We keep getting asked for a station that does round seams on its own: tank shells, pipe spools and flanges, TIG, with the work turning under the torch. Our customers are small fabricators who weld these by hand and can't find the welders. I want one machine that grips the work, turns it, tilts it from level to face up, and moves the torch to the seam. Work is 100 to 700 mm across and up to 500 kg, with up to 1,960 N m about the tilt axis, and its weight can sit 150 mm off centre. Seam speed is 100 to 300 mm/min. Tilting the full 90 degrees should take no more than 15 seconds. Seams lie up to 1.6 m out from the faceplate, and tilted work stands up to 600 mm tall. Long work from 200 mm across needs its far end carried, up to 1,000 kg, and one person must be able to set that.

The torch is a 400 A water-cooled machine torch with 1.2 mm filler wire from 300 mm spools, at up to 3 m/min. Allow 20 kg at the torch and a 40 mm weave. The welding set and cabinet stand apart, on 400 V three-phase. It has to fit a bay of 4.8 by 3 m, stay under 2.7 m high and weigh no more than 1,800 kg. Expect grinding dust and spatter. No finger traps between the tilting part and whatever stands beside it, please (ISO 13854).

We'll build about 20 a year, to order, for a works cost under €45,000 each. We're a welding and machining shop: the mill takes pieces up to about 400 mm and the lathe about 200 mm across, so plan round that.

## Design

**What the loads come to**

With the spindle level, the work puts 1,960 N m on the tilt axis. The turning parts add about 190 N m (212 kg, some 90 mm in front of the axis), so I design the tilt for 2,150 N m. Turning work that is 150 mm off centre takes 500 × 9.81 × 0.15 = 736 N m. The seam speeds ask for 0.045 rpm on 700 mm work and 0.95 rpm on 100 mm work.

**Moving the torch, not the work**

The torch has to reach seams 1.6 m apart. Moving the headstock would mean carrying about 870 kg with the work in it. A column with its boom and 20 kg at the torch is about 180 kg, so the column travels. An overhead gantry would stand where the crane brings the work in.

The bed is 4 m long, of two box beams with a 680 mm bay between them and a taller rear beam. The column runs on the back of the rear beam, with its rails away from the arc. The torch travels 2,300 mm, from 1,880 mm in front of the faceplate to beyond the tilt axis.

**Tilting with a screw and a link**

A gearmotor on one trunnion is the obvious choice. But 2,150 N m through a 45 mm trunnion is 120 MPa in shear, so shaft, bearing and gearbox would all grow. Instead a ball screw in the bed pushes a link to the housing, 332 mm below the axis, and the trunnions carry no drive torque.

The screw's effective lever is shortest with the spindle level: 274 mm. It needs 2,150 / 0.274 = 7,850 N there. The 0.55 kW motor gives 3.75 N m; through 5:1 and a 10 mm lead, at about 76% efficiency, that is 9,000 N. The greatest force also comes where the loaded length of screw is shortest, about 300 mm. The slider's 617 mm stroke takes 13 s at 47 mm/s.

With the work 150 mm off centre to one side, the more loaded trunnion takes about 4.9 kN at full moment and 5.1 kN face up. At its 54 mm neck, 82 mm from the bearing's middle, that is up to 27 MPa. The bearing blocks sit on 45 degree seats, and at full moment the load tries to lift the other one by about 2.0 kN, which its two M14 bolts hold. The most loaded foot bolts of a pedestal see about 4.3 kN each.

The housing is 640 mm wide and leaves 32 mm to each pedestal. The trunnions' screw heads would pass plain bearing seats at about 11 mm, so a recess 17 mm deep and wide in the seats' edges leaves them 25.5 mm. The tilt's pointer points as the spindle does; pointing down, it would close on the tilt switch to about 11 mm.

With the link off, the turning parts' 190 N m would swing the empty headstock on past level, face down. A stop welded to the near pedestal ends this after 4 degrees, with about 500 N on it. It stands 28 mm behind the level housing, and while the link is on the slider meets its buffers first. But these lie 11 mm past level, where the gap is down to about 12 mm, so an overrun can still catch a finger there. The stop has to move back to at least 41 mm, plus what the buffers give. With the link off this gap closes, so the crane has to hold the headstock before the link pin is drawn, and hands stay clear of the stop.

**A short, stiff spindle**

Two bearings 100 mm apart in the 132 mm deep housing would take about 25 and 18 kN, and a longer spindle would push the work further from the tilt axis. A four-point slewing ring takes the moment in 70 mm of depth, and brings its own gear teeth.

A 750 W servo drives it through 200:1 and an 18-tooth pinion on 128 teeth, 1,422:1 in all. At 30% efficiency, 2.4 N m becomes about 1,000 N m; I rate it at 980. Top speed is 2.1 rpm. The worm holds the work when power goes.

Welding current must not cross the ring's balls. A copper collector and two 250 A brushes carry the 400 A round it, and purge gas passes through the 50 mm bore. The return stud is at the work's potential. A cap of phenolic laminate encloses it with its nuts, its cable lugs and the bare copper leads to the brushes: a frame 51 mm high goes on before the lugs, and a lid closes it. Only the insulated return cable comes out.

**A faceplate larger than the mill**

To carry the jaws out to 700 mm shells the plate is 710 mm across, which neither mill nor lathe takes. Two cut plates, 18.2 and 30.8 mm thick, form the T-slots between them: narrow slots in front, wide ones behind. Both are ground, and the front slots' flanks are finished on the router.

Three jaws carry inserts for pipe and posts with thrust screws for shells. Turned round, the jaws hold the sizes between from inside.

**Column, boom and torch head**

The lift carries about 62 kg, or 610 N; its rack drive is rated at 2,000 N, which is 40 N m at the pinion. A worm and a brake both hold the head. Travel is rated at 1,500 N, against 58 N to bring 180 kg up to 32 mm/s in 0.1 s; the rest covers friction and the cable chain.

The boom slides 200 mm each way. Fully forward, the torch is 954 mm from the nearest guide block. The aluminium box, 114 × 159 × 4.8 mm, bends 0.09 mm there under 20 kg, and that load puts about 0.7 kN on each front block, on top of the boom's own weight. A steel tube of the same size would weigh 21 kg instead of 7. The cross drive needs 7.5 N m for its rated 500 N; its stepper and 20:1 gearbox offer up to 24.

The weave is a pendulum on two ball bearings, not a slide with wipers to keep clean beside the arc. Nine degrees each way at 165 mm gives 52 mm. The wire feed gives 3.7 m/min.

**Carrying the far end by hand**

The support is set once for a batch, so motors would be cost without use. A 25 kN screw jack lifts 200 mm, at 1 mm a turn of the handwheel. At 20% efficiency 10 kN needs 8 N m, or 94 N on the handle. Posts with four 42 mm steps and three roller positions cover work from 168 mm.

Each roller sees up to 3.0 kN. If one station is loaded alone with 5 kN, 276 mm from the jack, each guide rod takes 690 N m. That is about 235 MPa at its tapped end, so the rods are hardened shafting of 31.75 mm.

**Making twenty a year**

No piece repays a casting pattern. Frames are sawn tube and laser-cut S235, welded. Seats too long for the mill stand proud as strips and pads, so they can be ground or routed after welding. Turned and milled pieces stay within the machines. Rails, racks, ring, screw, jack and gearmotors are bought. Dowel holes are reamed through aligned pairs, which saves tight positions on large weldments.

**Leads, assembly and service**

Each drive has its own socket on the bed's right end plate, except that weave and wire feed share one. Column leads run through a duct, a tray and an energy chain. Headstock leads climb the far pedestal and hang in a loop at the pivot.

The bed is welded, its seats trued, then levelled on six feet. Guides and tilt drive follow, then pedestals, the headstock, the link and the jaws. The support, column, boom and torch head come last. The headstock lifts out once its leads, four bearing bolts and one link pin are off; the housing's cover comes off in two halves.

**Check against the brief**

- Work of 100 to 700 mm: met; inserts close to about 92 mm, and the posts' thrust screws grip shells of 700. From about 380 to 490 mm the work has to be open, as the jaws hold it only from inside.
- 500 kg and 1,960 N m: met on tilt force, 9,000 N against 7,850. The margin is 15%, so it is to be tested hot. The jaws' hold on 500 kg of overhanging work is to be tested too.
- 150 mm off centre: met, 980 against 736 N m.
- Seam speed: met at the top, 2.1 rpm against 0.95; smooth running at 0.045 rpm is to be tested.
- Tilt in 15 s: met, 13 s plus ramps.
- Seams at 1.6 m: met, 1.88 m. Tilted work of 600 mm: met; the torch rises 700 mm above the plate, and shells stand on jaws 54 mm high.
- Far end, 1,000 kg from 200 mm: met on jack and rollers, from 168 mm. One person can set it, with 94 N on the handle. The rods, their seats in the lift table and the platform's slide are to be tested under one-sided load.
- Torch: met for a 40 mm weave (52) and 3 m/min (3.7), and for 20 kg with the torch upright, where the weave needs 5.1 N m of its rated 8. With the torch turned by one step of 22.5 degrees it needs 17: missed, until the weave gets a stronger gearmotor. Brush heating at 400 A is to be tested with the return stud's cap on, as it keeps air from the leads.
- Bay and height: met; 4.24 m over the end hooks, 2.58 m deep with the boom back and its hose loop, 2.39 m high.
- Mass: met by estimate, at most about 1,600 kg.
- Supply: met; the 400 V cabinet and the welding set stand apart and plug into the bed's right end.
- Finger gap: met beside the housing, 32 mm against 25. Missed at the stop behind it, where 28 mm falls to about 12 if the slider runs on to its buffers, until the stop is moved back. The 25.5 mm between the trunnions' screw heads and the bearings' seats leave only 0.5 for welding and setting, so these screws need lower heads. A hand still fits into the 32 mm gap and can be caught between the housing and its stop, and racks, screw and link lie open. By hand the axes move only while a button is held; by program they need a closed fence, which isn't in the model yet; its place in the bay has to be settled with the buyer.
- Dust and spatter: missed at the tilt screw, most of which has no cover; guides have wipers, to be tested. Before the dust test and release the screw needs spatter-proof bellows on both sides of its nut, which the model doesn't have. With the run to the buffers, the one toward the pedestals opens to about 770 mm and has 130 to fold into, the one toward the motor 870 and 230. Whether spatter-proof bellows fold to a sixth of their length has to be settled with a maker.
- Cost: not costed; whether it stays under €45,000 has to be worked out from quotes and shop hours before release. The hand-set support, stock tube, layered faceplate and bought drives serve it.

design.py (build123d, millimetres) builds the pieces and their assembly, and ends with product, the parts list, where each made piece names the folder of its shop programs. Its other words: bodies: what moves as one, the first standing still; joins: how the copies of a body hold; joints: a tree, each at 0 in the pose drawn; stops: copies that meet at the end of a range; loops: pins that close a linkage; couples: gears, screws, belts and cables; cables: drawn only; order: each copy with the way it comes from, and how far; show: about six seconds of the product at work; stands: false if it is held, hung or bolted down; mounted: what a wall, door or bench holds; carries: the load of its use; yearly: how many are made in a year; spec: the ratings, loads, sizes and flows of such a product; drives: what moves each axis; tools: tool points with their payload; tolerances: datums, sizes and fits that matter, by piece. Part 1 of 6:

FILE: design.py
"""Circumferential TIG welding station: a welded bed with a tilting headstock, a travelling torch column and a roller support."""

import math
import re
from collections import namedtuple
from functools import cache

from build123d import *


# ---- Stock and standards
T2, T3, T5, T6, T8, T10, T13, T16, T19, T32, T38 = 1.9, 3.04, 4.76, 6.35, 7.94, 9.53, 12.7, 15.88, 19.05, 31.75, 38.1
G10, G16, G19 = 9.1, 15.4, 18.6  # seats of guides and slewing ring, trued after welding; too large for the mill, they are ground or routed
PITCH = {3: 0.5, 4: 0.7, 5: 0.8, 6: 1, 8: 1.25, 10: 1.5, 12: 1.75, 14: 2, 16: 2, 20: 2.5}
CLEAR = {3: 3.4, 4: 4.5, 5: 5.5, 6: 6.6, 8: 9, 10: 11, 12: 13.5, 14: 15.5, 16: 17.5, 20: 22}
COUNTERBORE = {4: 8, 5: 10, 6: 11, 8: 15, 10: 18, 12: 20, 16: 26}
CAP_HEAD = {3: 5.5, 4: 7, 5: 8.5, 6: 10, 8: 13, 10: 16, 12: 18, 16: 24}
DOME_HEAD = {3: (5.6, 2.4), 4: (7.6, 2.2), 5: (9.5, 2.75), 6: (10.5, 3.3), 8: (14, 4.4)}
HEXAGON = {10: (16, 6.4, 8.4), 12: (18, 7.5, 10.8), 14: (21, 8.8, 12.8), 16: (24, 10, 14.8)}  # across flats, bolt head, nut
WASHERS, THIN_NUT = {6: (6.4, 12, 1.6), 10: (10.5, 20, 2), 16: (17, 30, 3)}, {12: 6}
LOCK_WASHERS = {4: (7, 0.5), 5: (9, 0.6), 8: (13, 0.8), 16: (24, 1.3)}  # ribbed, and captive under the head: outside, thickness
KEYS = {10: (3, 3, 1.4), 12: (4, 4, 1.8), 16: (5, 5, 2.3), 20: (6, 6, 2.8), 25: (8, 7, 3.3)}  # DIN 6885 by shaft: width, height, depth in the hub
Guide = namedtuple("Guide", "rail_w rail_h screw sunk width length height across along gap thread datum")
GUIDE_15 = Guide(15, 15, 4, 5.3, 34, 61.4, 28, 26, 26, 4.3, 5, 3)  # HGH15CA
GUIDE_20 = Guide(20, 17.5, 5, 8.5, 44, 77.5, 30, 32, 36, 4.6, 6, 4)  # HGH20CA
GUIDE_25 = Guide(23, 22, 6, 9, 48, 84, 40, 35, 35, 5.5, 8, 5)  # HGH25CA
RAIL_PITCH, RAIL_END, RACK_PITCH = 60, 20, 125
DATUM_PITCH, DATUM_L, DATUM_UP = 480, 12, 3.5  # the first rail of each pair lies against a row of pins, and the second is set from it
Rack = namedtuple("Rack", "module size teeth screw sunk")
Pinion = namedtuple("Pinion", "module teeth face bore hub_d hub_l screw")
BACKLASH, FILLET_RUN = 0.06, 0.38  # of the module
BUFFER_D, BUFFER_T, BUFFER_STUD, WASHER_D = 25, 10, 6, 44
END_STOP, END_STOP_SCREWS, END_STOP_SUNK, END_BUFFER_UP = (60, 31.75, 63.5), (24, 46), 11, 48  # slider and saddle meet the buffers squarely, steel first
GLAND_THREAD, SPLIT_GLAND, BUSH_TIGHT, CLINCH_NUT_HOLE, CLINCH_POST_HOLE = 25, 50, 0.07, 5.4, 4.2
SOCKET_D, SOCKET_THREAD = 41, 32  # M32 x 1.5 panel sockets
RIGHT, LEFT, BACK, FRONT, UP, DOWN = (1, 0, 0), (-1, 0, 0), (0, 1, 0), (0, -1, 0), (0, 0, 1), (0, 0, -1)
BASE, TOP = (Align.CENTER, Align.CENTER, Align.MIN), (Align.CENTER, Align.CENTER, Align.MAX)
FLIP = Rot(180, 0, 0)


def polar(radius, angle):
    return radius * math.cos(math.radians(angle)), radius * math.sin(math.radians(angle))


def circle(count, d, start=0, centre=(0, 0)):
    return [(centre[0] + u, centre[1] + v) for u, v in (polar(d / 2, start + 360 * k / count) for k in range(count))]


def grid(us, vs):
    return [(u, v) for u in us for v in vs]


def four(du, dv, centre=(0, 0)):
    return grid((centre[0] - du, centre[0] + du), (centre[1] - dv, centre[1] + dv))


def row(length, pitch, end):
    """Even steps about the middle of a length, no nearer to its ends than `end`."""
    count = int((length - 2 * end) / pitch + 1e-6) + 1
    return [(k - (count - 1) / 2) * pitch for k in range(count)]


def rail_holes(length):
    return row(length, RAIL_PITCH, RAIL_END)


def stop_holes(length):
    return [way * (length / 2 + u) for way in (-1, 1) for u in END_STOP_SCREWS]


def datum_holes(guide, length, rail=0, way=1):
    """Along one side of a rail."""
    return grid(row(length, DATUM_PITCH, 50), [rail + way * (guide.rail_w + guide.datum) / 2])


def block_holes(guide, centres):
    return [p for centre in centres for p in four(guide.along / 2, guide.across / 2, centre)]


def rack_length(rack):
    return rack.teeth * math.pi * rack.module


def rack_holes(rack):
    """Along the rack from its middle, and behind its pitch line."""
    return grid(row(rack_length(rack), RACK_PITCH, 25), [rack.module - 0.6 * rack.size])


def pitch_radius(gear):
    return gear.module * gear.teeth / 2


# ---- Bed
BED_L, BED_UNDER, BEAM_H, BEAM_WALL = 4000, 113, 190.5, 6.35
BAY, BEAM_W, REAR_W, REAR_H = 680, 152.4, 101.6, 381  # widths across the bed
BEAM_L, BED_TOP, BEAM_Z = BED_L - 2 * T10, BED_UNDER + BEAM_H, BED_UNDER + BEAM_H / 2
BEAM_Y, BED_SIDE = (BAY + BEAM_W) / 2, BAY / 2 + BEAM_W
REAR_Y, REAR_BACK, REAR_Z = BED_SIDE + REAR_W / 2, BED_SIDE + REAR_W, BED_UNDER + REAR_H / 2
CROSS_X, CROSS_W, CROSS_H = (-470, -185, 100), 101.6, 152.4  # cross members
HOOK = [(0, 0), (0, -136), (19, -136, 3), (44, -42, 28), (96, -42, 28), (96, -108, 12), (122, -108, 12), (122, -31, 50)]
HOOK_Z = 298
FOOT_THREAD, FOOT_D, FRONT_FOOT_X, REAR_FOOT_X = 20, 140, 1955, 1861
FOOT_PLATE_L, MIDDLE_PLATE_L, FOOT_PLATE_W = 184, 240, 127
TIE_X, TIE_L, TIE_W = 1000, 88.9, 200
TRAY_L, TRAY_W, TRAY_H, TRAY_PLATE_L, TRAY_PLATE_W = 1000, 170, 46, 89, 230
TRAY_HOLES = four(TRAY_L / 2 - 22, 50)
DECK_W, DECK_SCREW_Y = 760, 365  # deck sheets
MID_DECK, END_DECK = (-570, 170), (1390, 1985)
SOCKET_Z, SOCKET_PITCH, CABLE_HOLE = 207, 72, 50
SOCKETS = ("control", "tilt", "rotation", "return", "torch", "travel", "lift", "cross", "head")  # wired from the bay, under the motor deck
SOCKET_Y = dict(zip(SOCKETS, row(BAY, SOCKET_PITCH, 40)))
HAND_HOLE, ENTRY_X, HAND_X, DUCT_D, DUCT_WALL, DUCT_OUT = 80, 1740, 480, 76.2, 3.2, 6  # cable ways
CAP_AT, DRAIN_X, DRAIN_THREAD = (1952, -440), 1742, 12
EARTH_AT = (-180, 268)

# ---- Headstock. Its own frame: u up, v back, w along the spindle toward the work, from the tilt axis
PIVOT_X, PIVOT_Z, TILT = 277, 1129, 90
HOUSING_H, HOUSING_T = 806, 132
HOUSING_W = 640  # 32 from the pedestals, over the finger gap of ISO 13854
BACK_W, FLOOR_W, COVER_W = -HOUSING_T / 2, T16 - HOUSING_T / 2, HOUSING_T / 2 - T3
SIDE_SCREWS, END_SCREWS = (-375, -190, 190, 375), (-120, 120)  # all outside the faceplate's rim
RING = Pinion(4, 128, 50, 320, 404, 60, 12)  # slewing ring with outer teeth
RING_STEP, INNER_BOLTS, OUTER_BOLTS = 10, circle(12, 356, 15), circle(12, 456, 15)
RING_W, INNER_DOWELS, OUTER_DOWELS, DOWEL_DEPTH = FLOOR_W + G16, circle(2, 356, 90), circle(2, 456, 90), 16  # seat and dowels
TABLE_PINION, PINION_ANGLE = Pinion(4, 18, 50, 25, 0, 0, 8), 20
PINION_AT = polar(pitch_radius(RING) + pitch_radius(TABLE_PINION), PINION_ANGLE)
WORM_OFFSET, SPIGOT_D = 63, 60
GEARBOX_HOLES = grid((-22, 22), (-58, 118))
HOME_AT = (-120, 200)
SPACER_T, DISC_T, PLATE_T = 37.2, 30.8, 18.2  # each is ground on both faces
SPACER_W, SPACER_D, SPACER_BORE = RING_W + RING_STEP + RING.hub_l, 490, 420
PLATE_D, PLATE_BORE, DISC_W = 710, 60, SPACER_W + SPACER_T
FACE_W = DISC_W + DISC_T + PLATE_T
SLOT_FROM, SLOT_W, SLOT_UNDER, SLOT_CORNER = 110, 18.2, 32, 8  # T-slots 18 to DIN 650
JAW_ANGLES = (0, 120, 240)
LAYER_SCREWS = [polar(r, angle + way * spread) for angle in JAW_ANGLES for way in (-1, 1) for r, spread in ((320, 12), (160, 22))]
JAW_IN, JAW_OUT, JAW_W, JAW_H, JAW_SCREWS, JAW_SEAT = 150, 350, 60, 54, (198, 238), 44
JAW_REBATE_L, JAW_REBATE_W, JAW_REBATE_H = 125, 3, 6
T_NUT_R, T_NUT_L, T_NUT_W, T_NUT_LUG, T_NUT_LEVELS = sum(JAW_SCREWS) / 2, 68, 28, 22, (-48.5, -27, -PLATE_T, -6)
JAW_SPINDLE_W, JAW_SPINDLE_R, JAW_SPINDLE_L = -38, 345, 240
THRUST_R, THRUST_TOP, THRUST_EAR, THRUST_SCREWS = 130.5, -24, 12.7, (-30, 30)
INSERT_L, INSERT_W, INSERT_H, INSERT_SCREWS, INSERT_GRIP = 64, 50, 60, (15, 42), 28
POST_S, POST_FOOT, POST_TOP, POST_HEAD, POST_HEAD_T, POST_SCREW = 38, 42, 168, 64, 16, 111
POST_R, SIDE_BOLT_AT, GRIP_REACH, GRIP_L = JAW_OUT - POST_S / 2, 57, 39, 90
SPINDLE_L, SPINDLE_D, SPINDLE_BORE, SPINDLE_FLANGE, SPINDLE_FLANGE_T = 80, 88, 50, 130, 12  # current return
SPINDLE_SCREWS, COLLECTOR_SCREWS = circle(4, 112, 45), circle(4, 73)
COLLECTOR_D, COLLECTOR_BORE, COLLECTOR_T = 150, 58, 12
BRUSH_IN, BRUSH_OUT, BRUSH_T, BRUSH_WINDOW, BRUSH_PLATE_D = 48, 73, 25, 165, 210
BRUSH_R = (BRUSH_IN + BRUSH_OUT) / 2
BRUSH_PINS, BRUSH_PLATE_SCREWS, RETURN_STUD = circle(4, 2 * BRUSH_R, 45), circle(4, 188, 45), (-BRUSH_R, 0)
BRUSH_W, BRUSH_PIN_L, BRUSH_POCKET = DISC_W - SPINDLE_L - COLLECTOR_T, 35, 19  # the pins' heads keep the brushes, and stop them after 7 of wear
PIGTAIL_HOLES, PIGTAIL_D, RETURN_D, LUG_T, LUG_REACH, SPRING_WASHER = grid([0], (-BRUSH_R, BRUSH_R)), 8, 18, 3, 42, (16.2, 27.4, 3.5)
SPRING_D, SPRING_WIRE, SPRING_COILS, SPRING_FREE, SPRING_L = 12, 1.4, 7, 33, BRUSH_W - BRUSH_T - BACK_W  # 45 N each, 21 kPa on the brushes
STUD_FRAME_H, STUD_ROOM, PIGTAIL_WAY, RETURN_WAY, STUD_LID_SCREWS = 50.8, 46, 16, (21, 22), grid((-80, 6), (-39, 39))  # insulating cap; the return cable's way has a width and a floor
TRUNNION_D, TRUNNION_L, TRUNNION_BORE, TRUNNION_SPIGOT, TRUNNION_FLANGE, TRUNNION_FLANGE_T = 45, 185, 18, 30, 100, 14
TRUNNION_SCREWS, POINTER_W, TRUNNION_BORE_L = circle(6, 78), 175, 40
UCP_H, UCP_BOLTS, UCP_FOOT, UCP_INNER = 54, 146, 21, 19  # UCP209

# ---- Pedestals and console
PED_X, PED_W, PED_TOP = 390, 285, 1159
PED_D, PED_BEND = 127, 8
PED_Z = BED_TOP + 2 * T16
PED_H = PED_TOP - T6 - PED_Z
FLANGE_L, FLANGE_W, PED_BOLTS, PED_DOWELS = 410, 146, four(181, 42), [(-190, 20), (190, -20)]
GUSSET = [(0, 0), (58, 0), (58, 55, 20), (18, 138, 10), (0, 138)]
SEAT_RISE = PIVOT_Z - PED_Z + PED_X - PIVOT_X - (UCP_H + T19) * math.sqrt(2)  # the 45 degree edge is z = x + SEAT_RISE
SEAT_FROM, SEAT_TO = T6 + PED_BEND - PED_W / 2, PED_H - SEAT_RISE
SEAT_MID = PIVOT_X - PED_X + (UCP_H + T19) / math.sqrt(2)
SEAT_RECESS, SEAT_RECESS_L = 17, 104  # leaves a finger's room, over 25, round the trunnion's screw heads
HOUSING_STOP, HOUSING_STOP_GAP, HOUSING_STOP_DOWN = [(0, 0), (100, 0), (19, 63, 8), (0, 63, 3)], 28, 390  # holds the headstock 4 degrees past level while the link is off
WALL_WINDOW, WALL_WINDOW_D, GLAND_AT, PED_SOCKETS = (60, 600), 80, (48, 751), (192, 268)
SWITCH_R, SWITCH_HOLES = 95, (-20, 20)
CONSOLE_Z, CONSOLE_LEAN, CONSOLE_FLANGE, CONSOLE_SCREWS = 650, 45, (115, 121), four(47.5, 49)
ARM_W, ARM_H, ARM_WALL, ARM_L = 69.85, 63.5, 3, 176
BOX_W, BOX_L, BOX_H, BOX_LIP, LID_W = 194, 130, 105, 28, 172
LID_SCREWS, BUTTONS, BUTTON_HOLE, STOP_AT = four(77, 54), four(38.5, 27), 22.5, (30, 69)
CONTROL_PLUG, SWITCH_PLUG, BUTTON_PLUGS, SOCKET_PLUGS = (0, -35), (0, 35), four(38.5, 18), grid((-20, 20), [35])
PANEL_BOARD, PANEL_BOARD_HOLES, PANEL_BOARD_PASS, BOARD_T, STANDOFF, PANEL_POST = (90, 84), four(40, 37), 36, 1.6, 10, 12  # boards

# ---- Tilt drive: a ball screw in the bed pushes the link
LOWER_PIN, UPPER_PIN_U, PIN_H, PIN_D = (1207, 327), -332, 36, 20
UPPER_PIN = (PIVOT_X - BACK_W + PIN_H, PIVOT_Z + UPPER_PIN_U)
LINK_L, LINK_S, LINK_WALL, CRANK, LINK_GAP, EYE_R = math.dist(LOWER_PIN, UPPER_PIN), 50.8, 4.76, 29, 64, 22
LINK_HALF = math.sqrt(LINK_L**2 / 4 - CRANK**2)
LINK_SLOPE = math.degrees(math.asin((UPPER_PIN[1] - LOWER_PIN[1]) / LINK_L) - math.asin(2 * CRANK / LINK_L))
SLIDER_END = PIVOT_X + UPPER_PIN_U + math.sqrt(LINK_L**2 - (PIVOT_Z + BACK_W - PIN_H - LOWER_PIN[1]) ** 2)
CHEEK = [(-52, 58), (-100, 58), (-100, 0), (-70, 0)]
PIN_BLOCK_L, PIN_BLOCK_W, PIN_BLOCK_FOOT, PIN_BOLTS, BUSH_D = 120, 50, 12.5, (-44.5, 44.5), 25
SLIDER_L, SLIDER_W, SLIDER_Z = 220, 290, LOWER_PIN[1] - PIN_H - G16  # all below the bed's top
TILT_RAIL_L, TILT_RAIL_X, TILT_RAIL_Y, TILT_BAR_W, TILT_BAR_H = 880, 898, 100, 38.1, 63.1
LIMIT_PAST, LIMIT_DOWN, LIMIT_S, LIMIT_SCREWS, SENSOR_GAP = 8, 30, 30, grid((-10, 10), [0]), 2  # a sensor at each end sees the slider between its range and its buffers
LIMIT_X = (round(SLIDER_END - SLIDER_L / 2 - LIMIT_PAST), LOWER_PIN[0] + SLIDER_L / 2 + LIMIT_PAST)
SLIDER_BLOCKS = four(60, TILT_RAIL_Y)
SCREW_Z, SCREW_D, SCREW_LEAD, JOURNAL_D, SCREW_TAIL_D = 215, 32, 10, 25, 20
FAR_PLATE_X, DRIVE_PLATE_X, CROSS_PLATE_H, SCREW_PASS = 380, 1545 - T16, 164, 44
TILT_BAR_L, TILT_BAR_X = DRIVE_PLATE_X - FAR_PLATE_X - T16, (DRIVE_PLATE_X + FAR_PLATE_X + T16) / 2
CARTRIDGE_D, CARTRIDGE_L, CARTRIDGE_FLANGE, CARTRIDGE_FLANGE_T, CARTRIDGE_SCREWS = 72, 36, 110, 15, circle(4, 90)
CARTRIDGE_DOWELS = circle(4, 90, 45)[2:]
SCREW_BEARING = (25, 52, 15)  # 7205 and 6205
NUT_D, NUT_FLANGE_T, NUT_SCREWS = 50, 12, circle(4, 65, 45) + circle(2, 65)  # SFU3210
BRACKET_L, BRACKET_W, BRACKET_UNDER, BRACKET_SCREWS = 50, 90, 40, four(14, 34)
TILT_GEARBOX_SCREWS, MOTOR_AT, MOTOR_FLANGE_D = circle(4, 140, 45), (90, 50), 180

# ---- Column travel, on the back of the rear beam
COLUMN_X, COLUMN_W, COLUMN_TOP = -527, 82.55, 2335
COLUMN_D, COLUMN_FOOT = 177.8, 150
TRAVEL, TRAVEL_RAIL_L, TRAVEL_RAIL_V, STRIP_W, RACK_STRIP_W = (-1000, 1300), 2840, 135, 38.1, 25.4
TRAVEL_MID, STRIP_Y = COLUMN_X + sum(TRAVEL) / 2, REAR_BACK + G16
SADDLE_L, SADDLE_H, SADDLE_Y = 480, 330, STRIP_Y + GUIDE_25.height + G16
SADDLE_BLOCKS, COLUMN_Y = four(190, TRAVEL_RAIL_V), SADDLE_Y + COLUMN_D / 2
AXIS_PINION, PINION_PASS = Pinion(2, 20, 20, 16, 32, 12, 5), 46
TRAVEL_RACK, TRAVEL_PINION_U, TRAVEL_RACK_SHIFT = Rack(2, 20, 414, 6, 7), 125, 12
TRAVEL_RACK_X = COLUMN_X + TRAVEL_PINION_U + TRAVEL_RACK_SHIFT * math.pi * TRAVEL_RACK.module
TRAVEL_MOTOR_SCREWS, TRAVEL_SENSORS = circle(4, 90, 45), grid((-91, 192), [28])  # they lose the rack 9 past the range, 11 before the buffers
GUARD_W, GUARD_V, GUARD_STEP, GUARD_H, GUARD_SCREWS = 80, (-55, 14, 40), 16, 52, grid((-25, 25), [-47])
SADDLE_BOX_AT, BOX_EARS = (-120, -45), (-48, 48)
LANES = {"head": -36, "cross": -9, "lift": 4, "torch": 20, "travel": 36}  # across the energy chain
BUNDLE = {"torch": (9, 0), "lift": (-2, 11), "head": (-2, -11), "cross": (-12, 0)}  # in the split glands
HEAD_INLET_Y, BUNDLE_Y, LANE_HOLE, LOOP_Z, OUTLET_Z = -56, 5, 32, 258, COLUMN_TOP - 69  # the inlet passes the head lead with its M23 plug
CHAIN_H, CHAIN_W, CHAIN_R, CHAIN_UP, CHAIN_END_L, CHAIN_END_T, CHAIN_U = 35, 124, 110, 20, 64, 2, -206

# ---- Lift. The column's frame: u up, v back, w toward the boom, from the rail pad
PAD_W, PAD_FOOT, PAD_X = 152.4, 425, COLUMN_X - COLUMN_W / 2 - G10
LIFT, LIFT_RAIL_L, LIFT_RAIL_Z, LIFT_RAIL_V = (-1000, 400), 1820, 1400, 60
LIFT_STOP_L, LIFT_STOP_SCREWS, LIFT_BUFFER_V, CARRIAGE_BUFFER_W = 204, grid([T19 / 2], (-50, 50)), 89, 19  # the carriage meets them 10 past the range, 31 above the saddle
CARRIAGE_Z, CARRIAGE_H, CARRIAGE_V, CARRIAGE_T, CARRIAGE_FLOOR, POCKET_V = 1700, 380, (-94, 191.75), 31.75, 8, 84
CARRIAGE_W = GUIDE_20.height + CARRIAGE_FLOOR
CARRIAGE_BLOCKS, BLOCK_SCREW_SUNK, LIFT_PINION_AT = four(140, LIFT_RAIL_V), 1, (-98, -8)
LIFT_RACK, LIFT_RACK_SHIFT = Rack(2, 20, 278, 6, 7), -32
LIFT_RACK_Z, LIFT_PITCH_V = CARRIAGE_Z + LIFT_PINION_AT[0] + LIFT_RACK_SHIFT * math.pi * LIFT_RACK.module, LIFT_PINION_AT[1] + pitch_radius(AXIS_PINION)
ADAPTER, ADAPTER_SCREWS, LIFT_GEARBOX_SCREWS = (88, 144), grid((-12, 34), (-62, 62)), circle(4, 66, 45)
LIFT_SENSORS, CROSS_SENSOR, CARRIAGE_BOX_AT = grid((-167, 167), [20]), (38, 96), (-100, 145)

# ---- Boom and head
CROSS, BOOM_U, BOOM_RAIL_U, BOOM_BLOCK_V = (-200, 200), 58, 58, (0, 150)
BOOM_BLOCKS = grid((BOOM_U - BOOM_RAIL_U, BOOM_U + BOOM_RAIL_U), BOOM_BLOCK_V)
BOOM_X, BOOM_Z = PAD_X - CARRIAGE_W - GUIDE_15.height, CARRIAGE_Z + BOOM_U
BOOM_W, BOOM_H, BOOM_WALL, BOOM_END = 114.3, 158.75, 4.76, 1190
BOOM_MID = BOOM_X - G10 - BOOM_W / 2
BOOM_RAIL_L, BOOM_RAIL_Y, BOOM_PAD_L, BOOM_PAD_W, BOOM_PAD_U = 640, COLUMN_Y + sum(BOOM_BLOCK_V) / 2, 770, 139.7, -26
BOOM_STOP_S, BOOM_STOP_L, BOOM_OVERRUN = 17, 50, 8
BOOM_STOPS = [(COLUMN_Y + edge + way * (BUFFER_T + CROSS[1] + BOOM_OVERRUN + BOOM_STOP_S / 2) - BOOM_RAIL_Y, -BOOM_U) for way, edge in zip((-1, 1), CARRIAGE_V)]
CROSS_PINION, CROSS_PINION_AT, CROSS_RACK, CROSS_RACK_SHIFT = Pinion(1.5, 20, 15, 12, 23, 10, 4), (61, 150), Rack(1.5, 15, 102, 4, 5.3), -4
CROSS_RACK_Y = COLUMN_Y + CROSS_PINION_AT[1] + CROSS_RACK_SHIFT * math.pi * CROSS_RACK.module
CROSS_PITCH_Z = CARRIAGE_Z + CROSS_PINION_AT[0] - pitch_radius(CROSS_PINION)
CROSS_MOTOR_W, CROSS_MOTOR_POCKET, CROSS_MOTOR_PASS, CROSS_MOTOR_SCREWS = 26, 64, 35, circle(4, 92, 45)
CROSS_FLANGE_W, CROSS_FLANGE_T = CARRIAGE_W - CARRIAGE_T - CROSS_MOTOR_W, 6
WEAVE_X, WEAVE_Z, WEAVE, TORCH_D, TORCH_REACH = -727, 1717, 9, 30, 165
WEAVER_S, WEAVER_T, WEAVER_SCREWS, STEPPER_SCREWS, STEPPER_PILOT = 120, 63, four(48, 48), four(23.57, 23.57), 38.2  # NEMA 23
WEAVE_BEARING, SHAFT_END, SHAFT_SCREW_W = (25, 47, 12), 12, 20  # 6005
SHAFT_BORE, SHAFT_BORE_L, SHAFT_RELIEF, WEAVE_KEY_W = 10, 24, 14, 23
WEAVE_THREAD, WEAVE_NUT_ROOM = (WEAVER_T - 2 * WEAVE_BEARING[2] - 11, WEAVER_T - 2 * WEAVE_BEARING[2] - 2), 41  # M25 x 1.5, for a KMK5
DISC_D, DISC_AT, DISC_BOLTS, DISC_SLOT, DISC_PILOT = 100, WEAVER_T + T5 + 10, 74, 9, 24
DISC_SCREWS, SHAFT_FLANGE, SHAFT_HOLES = circle(4, DISC_BOLTS, 45), 88, circle(16, DISC_BOLTS)  # the torch is set in steps of 22.5 degrees, and by the slots 9 each way
CLAMP_L, CLAMP_H, CLAMP_T, CLAMP_GAP, CLAMP_WING, CLAMP_CROWN, CLAMP_SCREWS = 86, 29, 20.5, 1, 16, 26.5, (-35, 35)
HEAD_Y = DISC_AT + T8 + CLAMP_T + CLAMP_GAP / 2
BOOM_L = BOOM_END - HEAD_Y - T13
HEAD_LEFT, HEAD_RIGHT, HEAD_TOP, HEAD_CORNER = -63, BOOM_X - G10 - WEAVE_X, 137, 18
HEAD_BOX_S, HEAD_BOX_T, HEAD_BOX_V, HEAD_BOX_SCREWS = 76, 42, 99, (-32, 32)
HEAD_BOARD, HEAD_BOARD_HOLES, HEAD_BOARD_NOTCH, HEAD_CABLE_AT = (50, 64), four(20, 27), (22, 14), (0, 74)
HEAD_PLUGS = {"supply": (0, -12.5), "weaver": (-20, 9), "feeder": (20, 16)}
BRIDGE_AT, GAP_PAD, GAP_PAD_T = (8, 16), (15, 25), 11  # a pad leads the motor bridge's heat into the head plate
SHELF_U, SHELF_L, SHELF_SCREWS, FEEDER_AT, FEEDER_SCREWS = (-57, 54), 100, (-40, 40), (-12.5, -55), grid((-32, 32), [48])
SPOOL_AT, SPOOL_LEAN, SPOOL_D, SPOOL_W, SPOOL_ARM_W, SPOOL_ARM_AT = (-762, 1365, 1790), 5, 296, 100, 80, -57
BOOM_OUTLETS, BOOM_INLET, FEEDER_LEAD = {"torch": (22, -46), "head": (37, 58)}, (270, 18), (7, 100)  # cable ways
BOOM_INLET_D, FEEDER_LEAD_D = 50, 9
WIRE_BEND = 75  # the tightest bend of the steel wire in its liners and its guide

# ---- Roller support
SUPPORT_X, SUPPORT_L, SUPPORT_FLOOR, SUPPORT_H, SUPPORT_LIFT = -1410, 336, 304, 152, 200
SUPPORT_W, SUPPORT_FRONT_Y, SUPPORT_RAIL_L, SUPPORT_RAIL_X, SUPPORT_RAIL_Y, LEDGE_W = 668, -272, 1320, -1280, 300, 50.8
RIB_X, RIB_H = 118, 55
SUPPORT_BLOCKS, LEDGE_TOP = four(RIB_X, SUPPORT_RAIL_Y), SUPPORT_FLOOR - G16 - GUIDE_20.height
CLAMP_AT, RAIL_CLAMP, RAIL_CLAMP_SCREWS = (190, -SUPPORT_RAIL_Y), (24, 60), four(7.5, 7.5)  # clamping element for size 20 rails
SUPPORT_RUN = [SUPPORT_RAIL_X - SUPPORT_X + way * (SUPPORT_RAIL_L / 2 - reach) for way, reach in ((-1, RIB_X + GUIDE_20.length / 2), (1, CLAMP_AT[0] + RAIL_CLAMP[0] / 2))]
SUPPORT_OVERHANG = (SUPPORT_L - GUIDE_20.length) / 2 - RIB_X  # the floor stands out past its blocks, and its ears as far past the clamp
SUPPORT_STOP, SUPPORT_STOP_SCREWS, SUPPORT_BUFFER_UP = (25.4, 44.45, 44.45), grid([-13.4], (-10, 10)), 32  # the floor's edge meets two buffers end on, below the bed's top
SUPPORT_STOP_U = SUPPORT_RAIL_L / 2 + SUPPORT_OVERHANG + BUFFER_D
SUPPORT_TOP, LID_ROW = SUPPORT_FLOOR + SUPPORT_H + T13, (-290, 0, 290)
WHEEL_X, WHEEL_Z, WHEEL_Y, WHEEL_D, SHAFT_D, WORM_END = -50, 349, -505, 186, 19.05, -90
WHEEL_HUB, COUPLING_D, COUPLING_L, CROSS_PIN, UCF_HOLES = 36, 38.1, 60, 15, four(32, 32)  # UCF204-12
ANVIL_W, ANVIL_Y = 36, WORM_END - CROSS_PIN  # under the coupling's front pin
JACK_SCREWS, JACK_FOOT, JACK_D, JACK_TAIL, JACK_LEAD, JACK_RATIO = four(20, 72), 14, 30, 89, 6, 6  # Tr30 x 6
ROD_X, ROD_D, ROD_FOOT, ROD_SEAT, JACK_SEAT = 111, 31.75, 120, 28, 10
BUSH_BRACKET_IN, BUSH_BRACKET_W, BUSH_BRACKET_Z = 80, 70, (64, 128)  # two to each guide bush take the tipping of a load on one station
GUIDE_BUSH_D, GUIDE_BUSH_L, GUIDE_FLANGE_D, GUIDE_FLANGE_T, GUIDE_SCREWS = 42, 110, 69.85, 7, circle(3, 56, 90)
TABLE_L, TABLE_W, TABLE_T, TABLE_Z = 330, 304.8, 38.1, SUPPORT_TOP + GUIDE_FLANGE_T
TABLE_TOP = TABLE_Z + TABLE_T
BAR_X, BAR_UP, SPINDLE_UP, STAND_W, STAND_H, STAND_FOOT, STAND_EAR, STAND_SCREWS = 33, 24, 49, 136, 61, 190, 12, (-82, 82)
SHIFT_L, SHIFT_W, SHIFT_CORNER, SHIFT_RIB, SHIFT_LEVELS, SHIFT_BUSH_L = 266, 180, 65, 190, (6.4, 13, 63), 30
SHIFT, LINER_L, LINER_W, LINER_T = (TABLE_W - SHIFT_W) / 2 - T19, 120, 25, 2  # the block rests on two liners; the bars guide it and hold it down
LINER_X, WEAR_L, WEAR_T, WEAR_SCREWS = (SHIFT_RIB - LINER_W) / 2, 260, SHIFT_LEVELS[0] - LINER_T, grid([0], (-120, 120))
LEAD_NUT_D, LEAD_NUT_H = 30, 26
SLEEVE_D, SLEEVE_L, SLEEVE_FLATS, SLEEVE_HEAD, SHIFT_PLAY = 16, 18, 19.05, 12, 0.2  # the sleeves set the screw's end play, and jam nuts lock them
PLATFORM_L, PLATFORM_W, PLATFORM_T, PLATFORM_SCREWS, PLATFORM_Z = 622, 101.6, 38.1, four(90, 30), TABLE_TOP + SHIFT_LEVELS[2]
STATION_X, STEM_L, STEM_HOLES, COLLAR_D, COLLAR_L, COLLAR_SHANK, LOCK_DOWN = 276.5, 254, 5, 44.45, 44, 38, 12
LOCK_REACH, LOCK_PIN, LOCK_HOLE, LOCK_TIP, STEM_STEP, STEM_SPIGOT, STEM_PROUD, STOP_D, STOP_T = (130, 80), 10, 10.3, 33, 42, 29, 6, 34.9, 10
CRADLE_W, CRADLE_H, CRADLE_T, CRADLE_BEND = 133, 72, T10, 12
CRADLE_L, CRADLE_DIP = 310, 46  # its walls fall in a V to the middle, under the work
AXLE_HOLES = ((135, 58), (90, 50), (40, 42))  # out and up, for work of 550 to 890, 280 to 640 and 168 to 290 across
ROLLER_D, ROLLER_L, ROLLER_BEARING, AXLE_L = 57, 83, (15, 35, 11), CRADLE_W - 2 * CRADLE_T  # 6202
ROLLER_Y, AXLE_UP = (-AXLE_HOLES[0][0], AXLE_HOLES[0][0]), AXLE_HOLES[0][1]  # the far roller of each pair


# ---- Frames and features
def facing(at, way, along=None):
    return Plane(at, x_dir=along, z_dir=way).location


def side(x, y, z):
    """A frame that faces the operator: u right, v up."""
    return facing((x, y, z), FRONT, RIGHT)


def across(x, y, z):
    """A frame that faces right: u back, v up."""
    return facing((x, y, z), RIGHT, BACK)


def on(points, z=0):
    return [Pos(u, v, z) for u, v in points]


def under(points, z=0):
    return [Pos(u, v, z) * FLIP for u, v in points]


def each(frames, places):
    return [frame * place for frame in (frames if isinstance(frames, list) else [frames]) for place in places]


def moved(points, by):
    return [(u + by[0], v + by[1]) for u, v in points]


def outline(points, plane=Plane.XY):
    """A polygon; a third number rounds that corner, or chamfers it if negative."""
    with BuildSketch(plane) as sketch:
        Polygon(*[p[:2] for p in points], align=None)
        for u, v, size in (p for p in points if len(p) == 3 and p[2]):
            corner = sketch.vertices().sort_by_distance((u, v, 0))[0]
            fillet(corner, size) if size > 0 else chamfer(corner, -size)
    return sketch.sketch


def span(us, vs, corner=0):
    return [(us[0], vs[0], corner), (us[1], vs[0], corner), (us[1], vs[1], corner), (us[0], vs[1], corner)]


def oblong(length, width, corner=0):
    return span((-length / 2, length / 2), (-width / 2, width / 2), corner)


def lug(points, radius):
    """An anticlockwise outline, closed by its tangents to a round end about the origin."""
    touch = [polar(radius, math.degrees(math.atan2(v, u) + way * math.acos(radius / math.hypot(u, v)))) for (u, v, *_), way in ((points[-1], 1), (points[0], -1))]
    with BuildSketch() as sketch:
        with BuildLine():
            Polyline(touch[1], *[p[:2] for p in points], touch[0])
            TangentArc(touch[0], touch[1], tangent=Vector(touch[0]) - Vector(points[-1][:2]))
        make_face()
        for u, v, size in (p for p in points if len(p) == 3):
            fillet(sketch.vertices().sort_by_distance((u, v, 0))[0], size)
    return sketch.sketch


def box_section(width, height, wall, plane):
    with BuildSketch(plane) as sketch:
        RectangleRounded(width, height, 2 * wall)
        RectangleRounded(width - 2 * wall, height - 2 * wall, wall, mode=Mode.SUBTRACT)
    return sketch.sketch


def channel(width, height, t, bend, plane, lip=0):
    """The section of a folded U on v = 0, with or without lips turned in."""
    u = width / 2
    rim = [(u, height, bend + t), (u - lip, height), (u - lip, height - t), (u - t, height - t, bend)] if lip else [(u, height), (u - t, height)]
    half = [(u, 0, bend + t), *rim, (u - t, t, bend)]
    return outline(half + [(-p[0], *p[1:]) for p in reversed(half)], plane)


def gear_section(gear, turn=0):
    """Involute teeth of 20 degrees; one points along u."""
    m, r = gear.module, pitch_radius(gear)
    base, root, tip = r * math.cos(math.radians(20)), r - 1.25 * m, r + m
    involute = lambda at: math.tan(a := math.acos(min(base / at, 1))) - a
    half = lambda at: math.degrees((math.pi / 2 - BACKLASH) * m / (2 * r) + involute(r) - involute(at))
    low, step = max(base, root), 360 / gear.teeth
    flank = [low, (2 * low + r) / 3, r, (r + tip) / 2, tip] if low > root else [low, r, tip]
    edges, toe = [], half(low) + math.degrees(FILLET_RUN * m / root) * (low > root)
    for mid in (turn + k * step for k in range(gear.teeth)):
        for way in (-1, 1):
            points = [polar(at, mid + way * half(at)) for at in flank]
            edges += [Edge.make_three_point_arc(*points[k : k + 3]) for k in range(0, len(points) - 1, 2)]
            if low > root:  # the hob's tip rounds the root
                foot = [polar(root + up * m, mid + way * (half(low) + math.degrees(out * m / root))) for up, out in ((0.55, 0), (0.16, 0.125), (0, FILLET_RUN))]
                edges += [Edge.make_line(foot[0], points[0]), Edge.make_three_point_arc(*foot)]
        edges.append(Edge.make_three_point_arc(polar(tip, mid - half(tip)), polar(tip, mid), polar(tip, mid + half(tip))))
        edges.append(Edge.make_three_point_arc(polar(root, mid + toe), polar(root, mid + step / 2), polar(root, mid + step - toe)))
    return Face(Wire.combine(edges)[0])


def plate(points, t, z=0, mode=Mode.ADD):
    extrude(outline(points, Plane.XY.offset(z)), amount=t, mode=mode)


def turned(profile, mode=Mode.ADD):
    """Revolves (radius, z) corners about z."""
    revolve(outline(profile, Plane.XZ), Axis.Z, mode=mode)


def block(xs, ys, zs, mode=Mode.ADD):
    with Locations((xs[0], ys[0], zs[0])):
        Box(xs[1] - xs[0], ys[1] - ys[0], zs[1] - zs[0], align=Align.MIN, mode=mode)


def boss(places, d, height):
    with Locations(places):
        Cylinder(d / 2, height, align=BASE)


def hexagon(flats, height, z=0, centre=(0, 0), mode=Mode.ADD):
    plate(circle(6, flats / math.cos(math.pi / 6), 0, centre), height, z, mode)


def drill(places, d, depth, point=False):
    with Locations(places):
        Cylinder(d / 2, depth, align=TOP, mode=Mode.SUBTRACT)
    if point:
        with Locations([place * Pos(0, 0, -depth) * FLIP for place in places]):
            Cone(d / 2, 0, d / 2 / math.tan(math.radians(59)), align=BASE, mode=Mode.SUBTRACT)


def tap(places, size, depth):
    """A blind thread, with its tap drill three pitches deeper."""
    drill(places, size, depth)
    drill(places, round(size - PITCH[size] + 0.01, 1), depth + 3 * PITCH[size], point=True)


def counterbore(places, size, sunk, depth):
    drill(places, CLEAR[size], depth)
    drill(places, COUNTERBORE[size], sunk)


def countersink(places, size, depth, sunk=0):
    rim = 1.12 * size + 0.05 + sunk
    drill(places, CLEAR[size], depth)
    with Locations([place * FLIP for place in places]):
        Cone(rim, 0, rim, align=BASE, mode=Mode.SUBTRACT)


def keyway(bore, zs):
    width, _, depth = KEYS[bore]
    block((0, bore / 2 + depth), (-width / 2, width / 2), zs, Mode.SUBTRACT)


def key_seat(shaft, z, length):
    width, height, depth = KEYS[shaft]
    extrude(outline(oblong(length, width, width / 2 - 0.01), Plane((shaft / 2 + depth - 0.2 - height, 0, z), x_dir=UP, z_dir=RIGHT)), amount=height, mode=Mode.SUBTRACT)


def key_at(shaft, z):
    _, height, depth = KEYS[shaft]
    return facing((shaft / 2 + depth - 0.2 - height, 0, z), RIGHT, UP)


# ---- Bed
def deck_row(deck):
    return [deck[0] + 20, sum(deck) / 2, deck[1] - 20]


def beam_wall(x, way, width=BEAM_W, middle=BEAM_Z):
    """On the back (1) or the front (-1) of a beam, level with the sockets."""
    return facing((x, way * width / 2, SOCKET_Z - middle), (0, way, 0))


def long_beam(inward):
    extrude(box_section(BEAM_W, BEAM_H, BEAM_WALL, Plane.YZ), amount=BEAM_L / 2, both=True)
    drill(on([(PED_X, 0)], BEAM_H / 2), CABLE_HOLE, BEAM_WALL)
    drill([beam_wall(x, inward) for x in (ENTRY_X, HAND_X)], HAND_HOLE, BEAM_WALL)  # the leads' way in, and a hand hole at their turn
    drill(on(grid(deck_row(MID_DECK) + deck_row(END_DECK), [inward * (BEAM_Y - DECK_SCREW_Y)]), BEAM_H / 2), 5, BEAM_WALL)


def make_front_beam():
    with BuildPart() as part:
        long_beam(1)
        drill(under(grid((-FRONT_FOOT_X, 0, FRONT_FOOT_X), [0]), -BEAM_H / 2), FOOT_THREAD, BEAM_WALL)  # tapped with the foot plates
        drill(on([(CAP_AT[0], CAP_AT[1] + BEAM_Y)], BEAM_H / 2), SOCKET_THREAD, BEAM_WALL)
        drill(under([(DRAIN_X, 0)], -BEAM_H / 2), DRAIN_THREAD, BEAM_WALL)
    return part.part


def make_middle_beam():
    with BuildPart() as part:
        long_beam(-1)
        drill([beam_wall(REAR_FOOT_X, way) for way in (-1, 1)], DUCT_D, BEAM_WALL)
    return part.part


def make_rear_beam():
    with BuildPart() as part:
        extrude(box_section(REAR_W, REAR_H, BEAM_WALL, Plane.YZ), amount=BEAM_L / 2, both=True)
        drill(under(grid((-REAR_FOOT_X, 0, REAR_FOOT_X), [0]), -REAR_H / 2), FOOT_THREAD, BEAM_WALL)
        drill([beam_wall(REAR_FOOT_X, way, REAR_W, REAR_Z) for way in (-1, 1)], DUCT_D, BEAM_WALL)
    return part.part


DUCT_L = BEAM_W + REAR_W + 2 * DUCT_OUT


def make_cable_duct():  # takes the column's leads and their plugs straight through both beams
    with BuildPart() as part:
        turned(span((DUCT_D / 2 - DUCT_WALL, DUCT_D / 2), (-DUCT_L / 2, DUCT_L / 2)))
    return part.part


def end_plate():
    plate([(-BED_SIDE, 0), (REAR_BACK, 0), (REAR_BACK, REAR_H, 10), (BED_SIDE, REAR_H, 10), (BED_SIDE, BEAM_H, 5), (-BED_SIDE, BEAM_H, 10)], T10)


def make_end_plate():
    with BuildPart() as part:
        end_plate()
    return part.part


def make_socket_plate():
    with BuildPart() as part:
        end_plate()
        drill(on(grid(SOCKET_Y.values(), [SOCKET_Z - BED_UNDER]), T10), SOCKET_THREAD, T10)
        drill(on(moved([EARTH_AT], (0, -BED_UNDER)), T10), 10, T10)
    return part.part


@cache
def make_cross_member():
    with BuildPart() as part:
        extrude(box_section(CROSS_W, CROSS_H, T5, Plane.XZ), amount=BAY / 2, both=True)
        drill(under([(0, 0)], -CROSS_H / 2), 7, T5)  # vent
    return part.part


@cache
def make_hook():
    with BuildPart() as part:
        plate(HOOK, T19, -T19 / 2)
    return part.part


FOOT_OFFSET = (FRONT_FOOT_X - REAR_FOOT_X) / 2


@cache
def make_foot_plate():
    with BuildPart() as part:
        plate(oblong(FOOT_PLATE_L, FOOT_PLATE_W, 3), T16)
        drill(on([(FOOT_OFFSET, 0)], T16), FOOT_THREAD, T16)
    return part.part


@cache
def make_middle_foot_plate():
    with BuildPart() as part:
        plate(oblong(MIDDLE_PLATE_L, FOOT_PLATE_W, 3), T16)
        drill(on([(0, 0)], T16), FOOT_THREAD, T16)
    return part.part


@cache
def make_tie():
    with BuildPart() as part:
        Box(TIE_L, TIE_W, T16, align=BASE)
    return part.part


@cache
def make_tray():
    with BuildPart() as part:
        extrude(channel(TRAY_W, TRAY_H, T2, T2, Plane.YZ), amount=TRAY_L / 2 - 0.5, both=True)
        drill(on(TRAY_HOLES, T2), CLEAR[4], T2)
    return part.part


TRAY_PLATE_HOLES = four(TRAY_L / 2 - TRAY_HOLES[-1][0], TRAY_HOLES[-1][1])


@cache
def make_tray_plate():
    with BuildPart() as part:
        plate(oblong(TRAY_PLATE_L, TRAY_PLATE_W, 5), T5)
        drill(on(TRAY_PLATE_HOLES, T5), 4, T5)
        drill(on(grid([0], (15 - TRAY_PLATE_W / 2, TRAY_PLATE_W / 2 - 15)), T5), CLEAR[10], T5)  # floor anchors
    return part.part


def deck_holes(deck):
    return grid([x - sum(deck) / 2 for x in deck_row(deck)], (-DECK_SCREW_Y, DECK_SCREW_Y))


def make_middle_deck():
    with BuildPart() as part:
        plate(oblong(MID_DECK[1] - MID_DECK[0], DECK_W, 8), T3)
        drill(on(deck_holes(MID_DECK), T3), CLEAR[5], T3)
    return part.part


MOTOR_X = DRIVE_PLATE_X + T16 + MOTOR_AT[0]


def make_motor_deck():
    with BuildPart() as part:
        plate(oblong(END_DECK[1] - END_DECK[0], DECK_W, 8), T3)
        drill(on(deck_holes(END_DECK), T3), CLEAR[5], T3)
        drill(on([(MOTOR_X - sum(END_DECK) / 2, MOTOR_AT[1])], T3), MOTOR_FLANGE_D + 4, T3)
        plate(moved([p[:2] for p in oblong(70, 130)], (MOTOR_X - sum(END_DECK) / 2, MOTOR_AT[1] + 65)), T3, mode=Mode.SUBTRACT)  # terminal box and lead
    return part.part


TRAVEL_DATUM, TILT_DATUM, SUPPORT_DATUM = datum_holes(GUIDE_25, TRAVEL_RAIL_L), datum_holes(GUIDE_25, TILT_RAIL_L), datum_holes(GUIDE_20, SUPPORT_RAIL_L)


@cache
def make_rail_strip():
    with BuildPart() as part:
        Box(TRAVEL_RAIL_L + 2 * END_STOP[0], STRIP_W, G16, align=TOP)
        drill(on(grid(rail_holes(TRAVEL_RAIL_L), [0])), GUIDE_25.screw, G16)
        drill(on(grid(stop_holes(TRAVEL_RAIL_L), [0])), 10, G16)
        drill(on(TRAVEL_DATUM), GUIDE_25.datum, G16)
    return part.part


END_BUFFER = facing((0, 0, END_BUFFER_UP), LEFT)


@cache
def make_stop_block():
    """Its face is at the rail's end, and u runs on from there."""
    length, width, height = END_STOP
    with BuildPart() as part:
        block((0, length), (-width / 2, width / 2), (0, height))
        counterbore(on(grid(END_STOP_SCREWS, [0]), height), 10, END_STOP_SUNK, height)
        tap([END_BUFFER], BUFFER_STUD, 11)
    return part.part


def make_rack_strip():
    with BuildPart() as part:
        Box(round(rack_length(TRAVEL_RACK), -1), RACK_STRIP_W, G16, align=TOP)
        drill(on(grid([u for u, _ in rack_holes(TRAVEL_RACK)], [0])), TRAVEL_RACK.screw, G16)
    return part.part


LEDGE_Y = (BAY - LEDGE_W) / 2
LEDGE_ENDS = [Rot(0, 0, angle) * Pos(SUPPORT_STOP_U, 0) for angle in (180, 0)]


@cache
def make_ledge():
    rail = SUPPORT_RAIL_Y - LEDGE_Y
    with BuildPart() as part:
        Box(round(2 * (SUPPORT_STOP_U + T13)), LEDGE_W, G19, align=TOP)
        drill(on(grid(rail_holes(SUPPORT_RAIL_L), [rail])), GUIDE_20.screw, G19)
        drill(each(LEDGE_ENDS, on(SUPPORT_STOP_SCREWS)), 8, G19)
        drill(on(moved(SUPPORT_DATUM, (0, rail))), GUIDE_20.datum, G19)
    return part.part


SUPPORT_BUFFER = facing((0, 0, SUPPORT_BUFFER_UP), LEFT)


@cache
def make_support_stop():
    """An angle: its upright carries the buffer, and its foot lies under it."""
    foot, width, height = SUPPORT_STOP
    with BuildPart() as part:
        extrude(outline([(-foot, 0), (T13, 0), (T13, height), (0, height), (0, T10), (-foot, T10)], Plane.XZ), amount=width / 2, both=True)
        drill(on(SUPPORT_STOP_SCREWS, T10), CLEAR[8], T10)
        drill([SUPPORT_BUFFER], BUFFER_STUD, T13)
    return part.part


@cache
def make_pedestal_pad():
    with BuildPart() as part:
        plate(oblong(FLANGE_L, PED_D, 5), T16)
        drill(on(PED_BOLTS, T16), 14, T16)
        drill(on(PED_DOWELS, T16), 10, T16)
        drill(on([(0, 0)], T16), CABLE_HOLE + 10, T16)
    return part.part


# ---- Tilt drive
def cross_plate():
    plate(moved([p[:2] for p in oblong(BAY, CROSS_PLATE_H)], (0, BEAM_Z - SCREW_Z)), T16)
    drill(on([(0, 0)], T16), SCREW_PASS, T16)
    drill(on(CARTRIDGE_DOWELS, T16), 6, T16)
    for way in (-1, 1):
        plate(span(sorted((way * 160, way * 290)), (-50, 36), 25), T16, mode=Mode.SUBTRACT)


def make_drive_plate():
    with BuildPart() as part:
        cross_plate()
        drill(on(CARTRIDGE_SCREWS, T16), 8, T16)
        drill(on(TILT_GEARBOX_SCREWS, T16), CLEAR[8], T16)
    return part.part

FAR_SCREWS = [p for p in CARTRIDGE_SCREWS if p[1] < 1]


def make_far_plate():
    with BuildPart() as part:
        cross_plate()
        block((-SCREW_PASS / 2, SCREW_PASS / 2), (0, CROSS_PLATE_H), (0, T16), Mode.SUBTRACT)  # the screw is lowered into this slot
        drill(on(FAR_SCREWS, T16), 8, T16)
    return part.part


@cache
def make_tilt_bar():
    rail = (TILT_RAIL_X - TILT_BAR_X, 0)
    with BuildPart() as part:
        Box(TILT_BAR_L, TILT_BAR_W, TILT_BAR_H, align=TOP)
        for holes, size in ((rail_holes, GUIDE_25.screw), (stop_holes, 10)):
            tap(on(moved(grid(holes(TILT_RAIL_L), [0]), rail)), size, size + 9)
        drill(on(moved(TILT_DATUM, rail)), GUIDE_25.datum, DATUM_L, point=True)
        tap(each([side(x - TILT_BAR_X, -TILT_BAR_W / 2, -LIMIT_DOWN) for x in LIMIT_X], on(LIMIT_SCREWS)), 4, 12)
    return part.part


@cache
def make_cartridge():
    _, seat, width = SCREW_BEARING
    with BuildPart() as part:
        turned([(seat / 2, 0, -0.5), (CARTRIDGE_FLANGE / 2, 0, -1), (CARTRIDGE_FLANGE / 2, CARTRIDGE_FLANGE_T, -1), (CARTRIDGE_D / 2, CARTRIDGE_FLANGE_T, 1),
                (CARTRIDGE_D / 2, CARTRIDGE_L, -1), (SCREW_PASS / 2, CARTRIDGE_L, -0.5), (SCREW_PASS / 2, 2 * width), (seat / 2, 2 * width)])
        drill(on(CARTRIDGE_SCREWS, CARTRIDGE_FLANGE_T), CLEAR[8], CARTRIDGE_FLANGE_T)
        drill(on([(u, -v) for u, v in CARTRIDGE_DOWELS], CARTRIDGE_FLANGE_T), 6, CARTRIDGE_FLANGE_T)
    return part.part


def make_nut_bracket():
    top = SLIDER_Z - SCREW_Z
    with BuildPart() as part:
        plate([(-BRACKET_W / 2, -BRACKET_UNDER, -12), (BRACKET_W / 2, -BRACKET_UNDER, -12), (BRACKET_W / 2, top), (-BRACKET_W / 2, top)], BRACKET_L, -BRACKET_L / 2)
        drill(on([(0, 0)], BRACKET_L / 2), NUT_D, BRACKET_L)
        tap(on(NUT_SCREWS, BRACKET_L / 2), 8, 16)
        tap([facing((y, top, x), BACK) for x, y in BRACKET_SCREWS], 10, 17)
    return part.part


def make_slider():
    with BuildPart() as part:
        plate(oblong(SLIDER_L, SLIDER_W, 8), G16)
        drill(on(block_holes(GUIDE_25, SLIDER_BLOCKS), G16), CLEAR[6], G16)
        drill(on(BRACKET_SCREWS, G16), CLEAR[10], G16)
        drill(on(grid(PIN_BOLTS, [0]), G16), 12, G16)
    return part.part


@cache
def make_pin_block():
    u, foot = PIN_BLOCK_L / 2, PIN_BLOCK_FOOT - PIN_H
    with BuildPart() as part:
        extrude(lug([(-EYE_R - 1, foot, 7), (-u, foot), (-u, -PIN_H), (u, -PIN_H), (u, foot), (EYE_R + 1, foot, 7)], EYE_R), amount=PIN_BLOCK_W / 2, both=True)
        drill(on([(0, 0)], PIN_BLOCK_W / 2), BUSH_D, PIN_BLOCK_W)
        drill([facing((at, foot, 0), BACK) for at in PIN_BOLTS], CLEAR[12], PIN_BLOCK_FOOT)
    return part.part


def plain_bush(bore, d, length):
    turned([(bore / 2, 0, -0.4), (d / 2, 0, -0.6), (d / 2, length, -0.6), (bore / 2, length, -0.4)])


@cache
def make_link_bush():
    with BuildPart() as part:
        plain_bush(PIN_D + 0.08, BUSH_D + BUSH_TIGHT, PIN_BLOCK_W)  # the bore closes by 0.05 in the press
    return part.part


def make_link():
    with BuildPart() as part:
        extrude(box_section(LINK_S, LINK_S, LINK_WALL, Plane.YZ), amount=LINK_HALF - LINK_GAP, both=True)
    return part.part


@cache
def make_link_cheek():
    with BuildPart() as part:
        extrude(lug(CHEEK, EYE_R), amount=T10)
        drill(on([(0, 0)], T10), PIN_D, T10)
    return part.part


FORK_W, PIN_FLOAT = LINK_S + 2 * T10, 1  # the washer seats on the pin's end, so its screw doesn't pinch the fork
PIN_L = FORK_W + PIN_FLOAT


@cache
def make_link_pin():
    r = PIN_D / 2 - 0.01
    with BuildPart() as part:
        turned([(0, 5), (14, 5, -1), (14, 0), (r, 0), (r, -PIN_L, -1), (0, -PIN_L)])
        tap(under([(0, 0)], -PIN_L), 8, 18)
    return part.part


@cache
def make_end_washer():
    with BuildPart() as part:
        Cylinder(WASHER_D / 2, T5, align=BASE)
        drill(on([(0, 0)], T5), CLEAR[8], T5)
    return part.part


# ---- Pedestals and console
@cache
def make_pedestal_flange():
    with BuildPart() as part:
        plate(oblong(FLANGE_L, FLANGE_W, 8), T16)
        drill(on(PED_BOLTS, T16), CLEAR[14], T16)
        drill(on(PED_DOWELS, T16), 10, T16)
        drill(on([(0, 0)], T16), CABLE_HOLE + 10, T16)
    return part.part


def pedestal_shell():
    """A folded channel, open toward +y, with its top corner cut back for the seat."""
    extrude(channel(PED_W, PED_D, T6, PED_BEND, Plane.XY), amount=PED_H)
    low = SEAT_FROM + SEAT_RISE
    extrude(outline([(-PED_W, low), (SEAT_FROM, low), (SEAT_TO, PED_H), (SEAT_TO, PED_H + 1), (-PED_W, PED_H + 1)], Plane.XZ), amount=-PED_D, mode=Mode.SUBTRACT)


SWITCH_AT = side(PIVOT_X - PED_X, 0, PIVOT_Z - PED_Z) * Rot(0, 0, -45)


def make_near_shell():
    with BuildPart() as part:
        pedestal_shell()
        drill(each(side(0, 0, CONSOLE_Z - PED_Z), on(CONSOLE_SCREWS)), 6, T6)
        drill([side(0, 0, CONSOLE_Z - PED_Z)], CABLE_HOLE + 10, T6)  # clears the grommet in the console's flange
        drill(each(SWITCH_AT, on(grid([SWITCH_R], SWITCH_HOLES))), 5, T6)
        drill([side(GLAND_AT[0], 0, GLAND_AT[1])], 16, T6)
        drill([across(PED_W / 2, PED_D / 2, z) for z in PED_SOCKETS], SOCKET_THREAD, T6)
    return part.part


def make_far_shell():
    with BuildPart() as part:
        pedestal_shell()
        mirror(about=Plane.XZ, mode=Mode.REPLACE)
    return part.part


@cache
def make_pedestal_wall():
    u = PED_W / 2 - T6
    with BuildPart() as part:
        plate([(-u, 0), (u, 0), (u, PED_H), (SEAT_TO, PED_H), (-u, SEAT_RISE - u)], T6, -T6 / 2)
        drill(on([WALL_WINDOW], T6 / 2), WALL_WINDOW_D, T6)
    return part.part


@cache
def make_pedestal_cap():
    with BuildPart() as part:
        plate([(SEAT_TO, -PED_D / 2), (PED_W / 2, -PED_D / 2, 6), (PED_W / 2, PED_D / 2, 6), (SEAT_TO, PED_D / 2)], T6)
    return part.part


UCP_HOLES = grid((-UCP_BOLTS / 2, UCP_BOLTS / 2), [0])


@cache
def make_bearing_seat():
    with BuildPart() as part:
        plate(span([(x - SEAT_MID) * math.sqrt(2) for x in (SEAT_FROM, SEAT_TO)], (-PED_D / 2, PED_D / 2)), T19)
        for way in (-1, 1):  # on both edges, so that one piece serves both pedestals
            edge = sorted((way * (PED_D / 2 - SEAT_RECESS), way * (PED_D / 2 + SEAT_RECESS)))
            plate(span((-SEAT_RECESS_L / 2, SEAT_RECESS_L / 2), edge, 8), SEAT_RECESS, T19 - SEAT_RECESS, Mode.SUBTRACT)
        drill(on(UCP_HOLES, T19), 14, T19)
    return part.part


@cache
def make_gusset():
    with BuildPart() as part:
        plate(GUSSET, T10, -T10 / 2)
    return part.part


def make_housing_stop():
    with BuildPart() as part:
        plate(HOUSING_STOP, T16)
    return part.part


def make_console_flange():
    with BuildPart() as part:
        plate(oblong(*CONSOLE_FLANGE, 5), T6)
        drill(on(CONSOLE_SCREWS, T6), CLEAR[6], T6)
        drill(on([(0, 0)], T6), CABLE_HOLE, T6)
    return part.part


def make_console_arm():
    with BuildPart() as part:
        extrude(box_section(ARM_W, ARM_H, ARM_WALL, Plane.XY.offset(-ARM_H)), amount=ARM_L + ARM_H)
        split(bisect_by=Plane(Rot(CONSOLE_LEAN, 0, 0)), keep=Keep.TOP)
    return part.part


def make_console_box():
    with BuildPart() as part:
        extrude(channel(BOX_W, BOX_H, T2, T2, Plane.XZ, BOX_LIP), amount=BOX_L / 2 - T2, both=True)
        drill(on([(0, 0)], T2), 40, T2)
        drill(on(PANEL_BOARD_HOLES, T2), CLINCH_POST_HOLE, T2)
        drill(on(LID_SCREWS, BOX_H), CLINCH_NUT_HOLE, T2)
        drill([facing((-BOX_W / 2, *STOP_AT), LEFT)], BUTTON_HOLE, T2)
    return part.part


@cache
def make_console_end():
    with BuildPart() as part:
        plate(span((-BOX_W / 2, BOX_W / 2), (0, BOX_H), 2 * T2), T2, -T2 / 2)
    return part.part
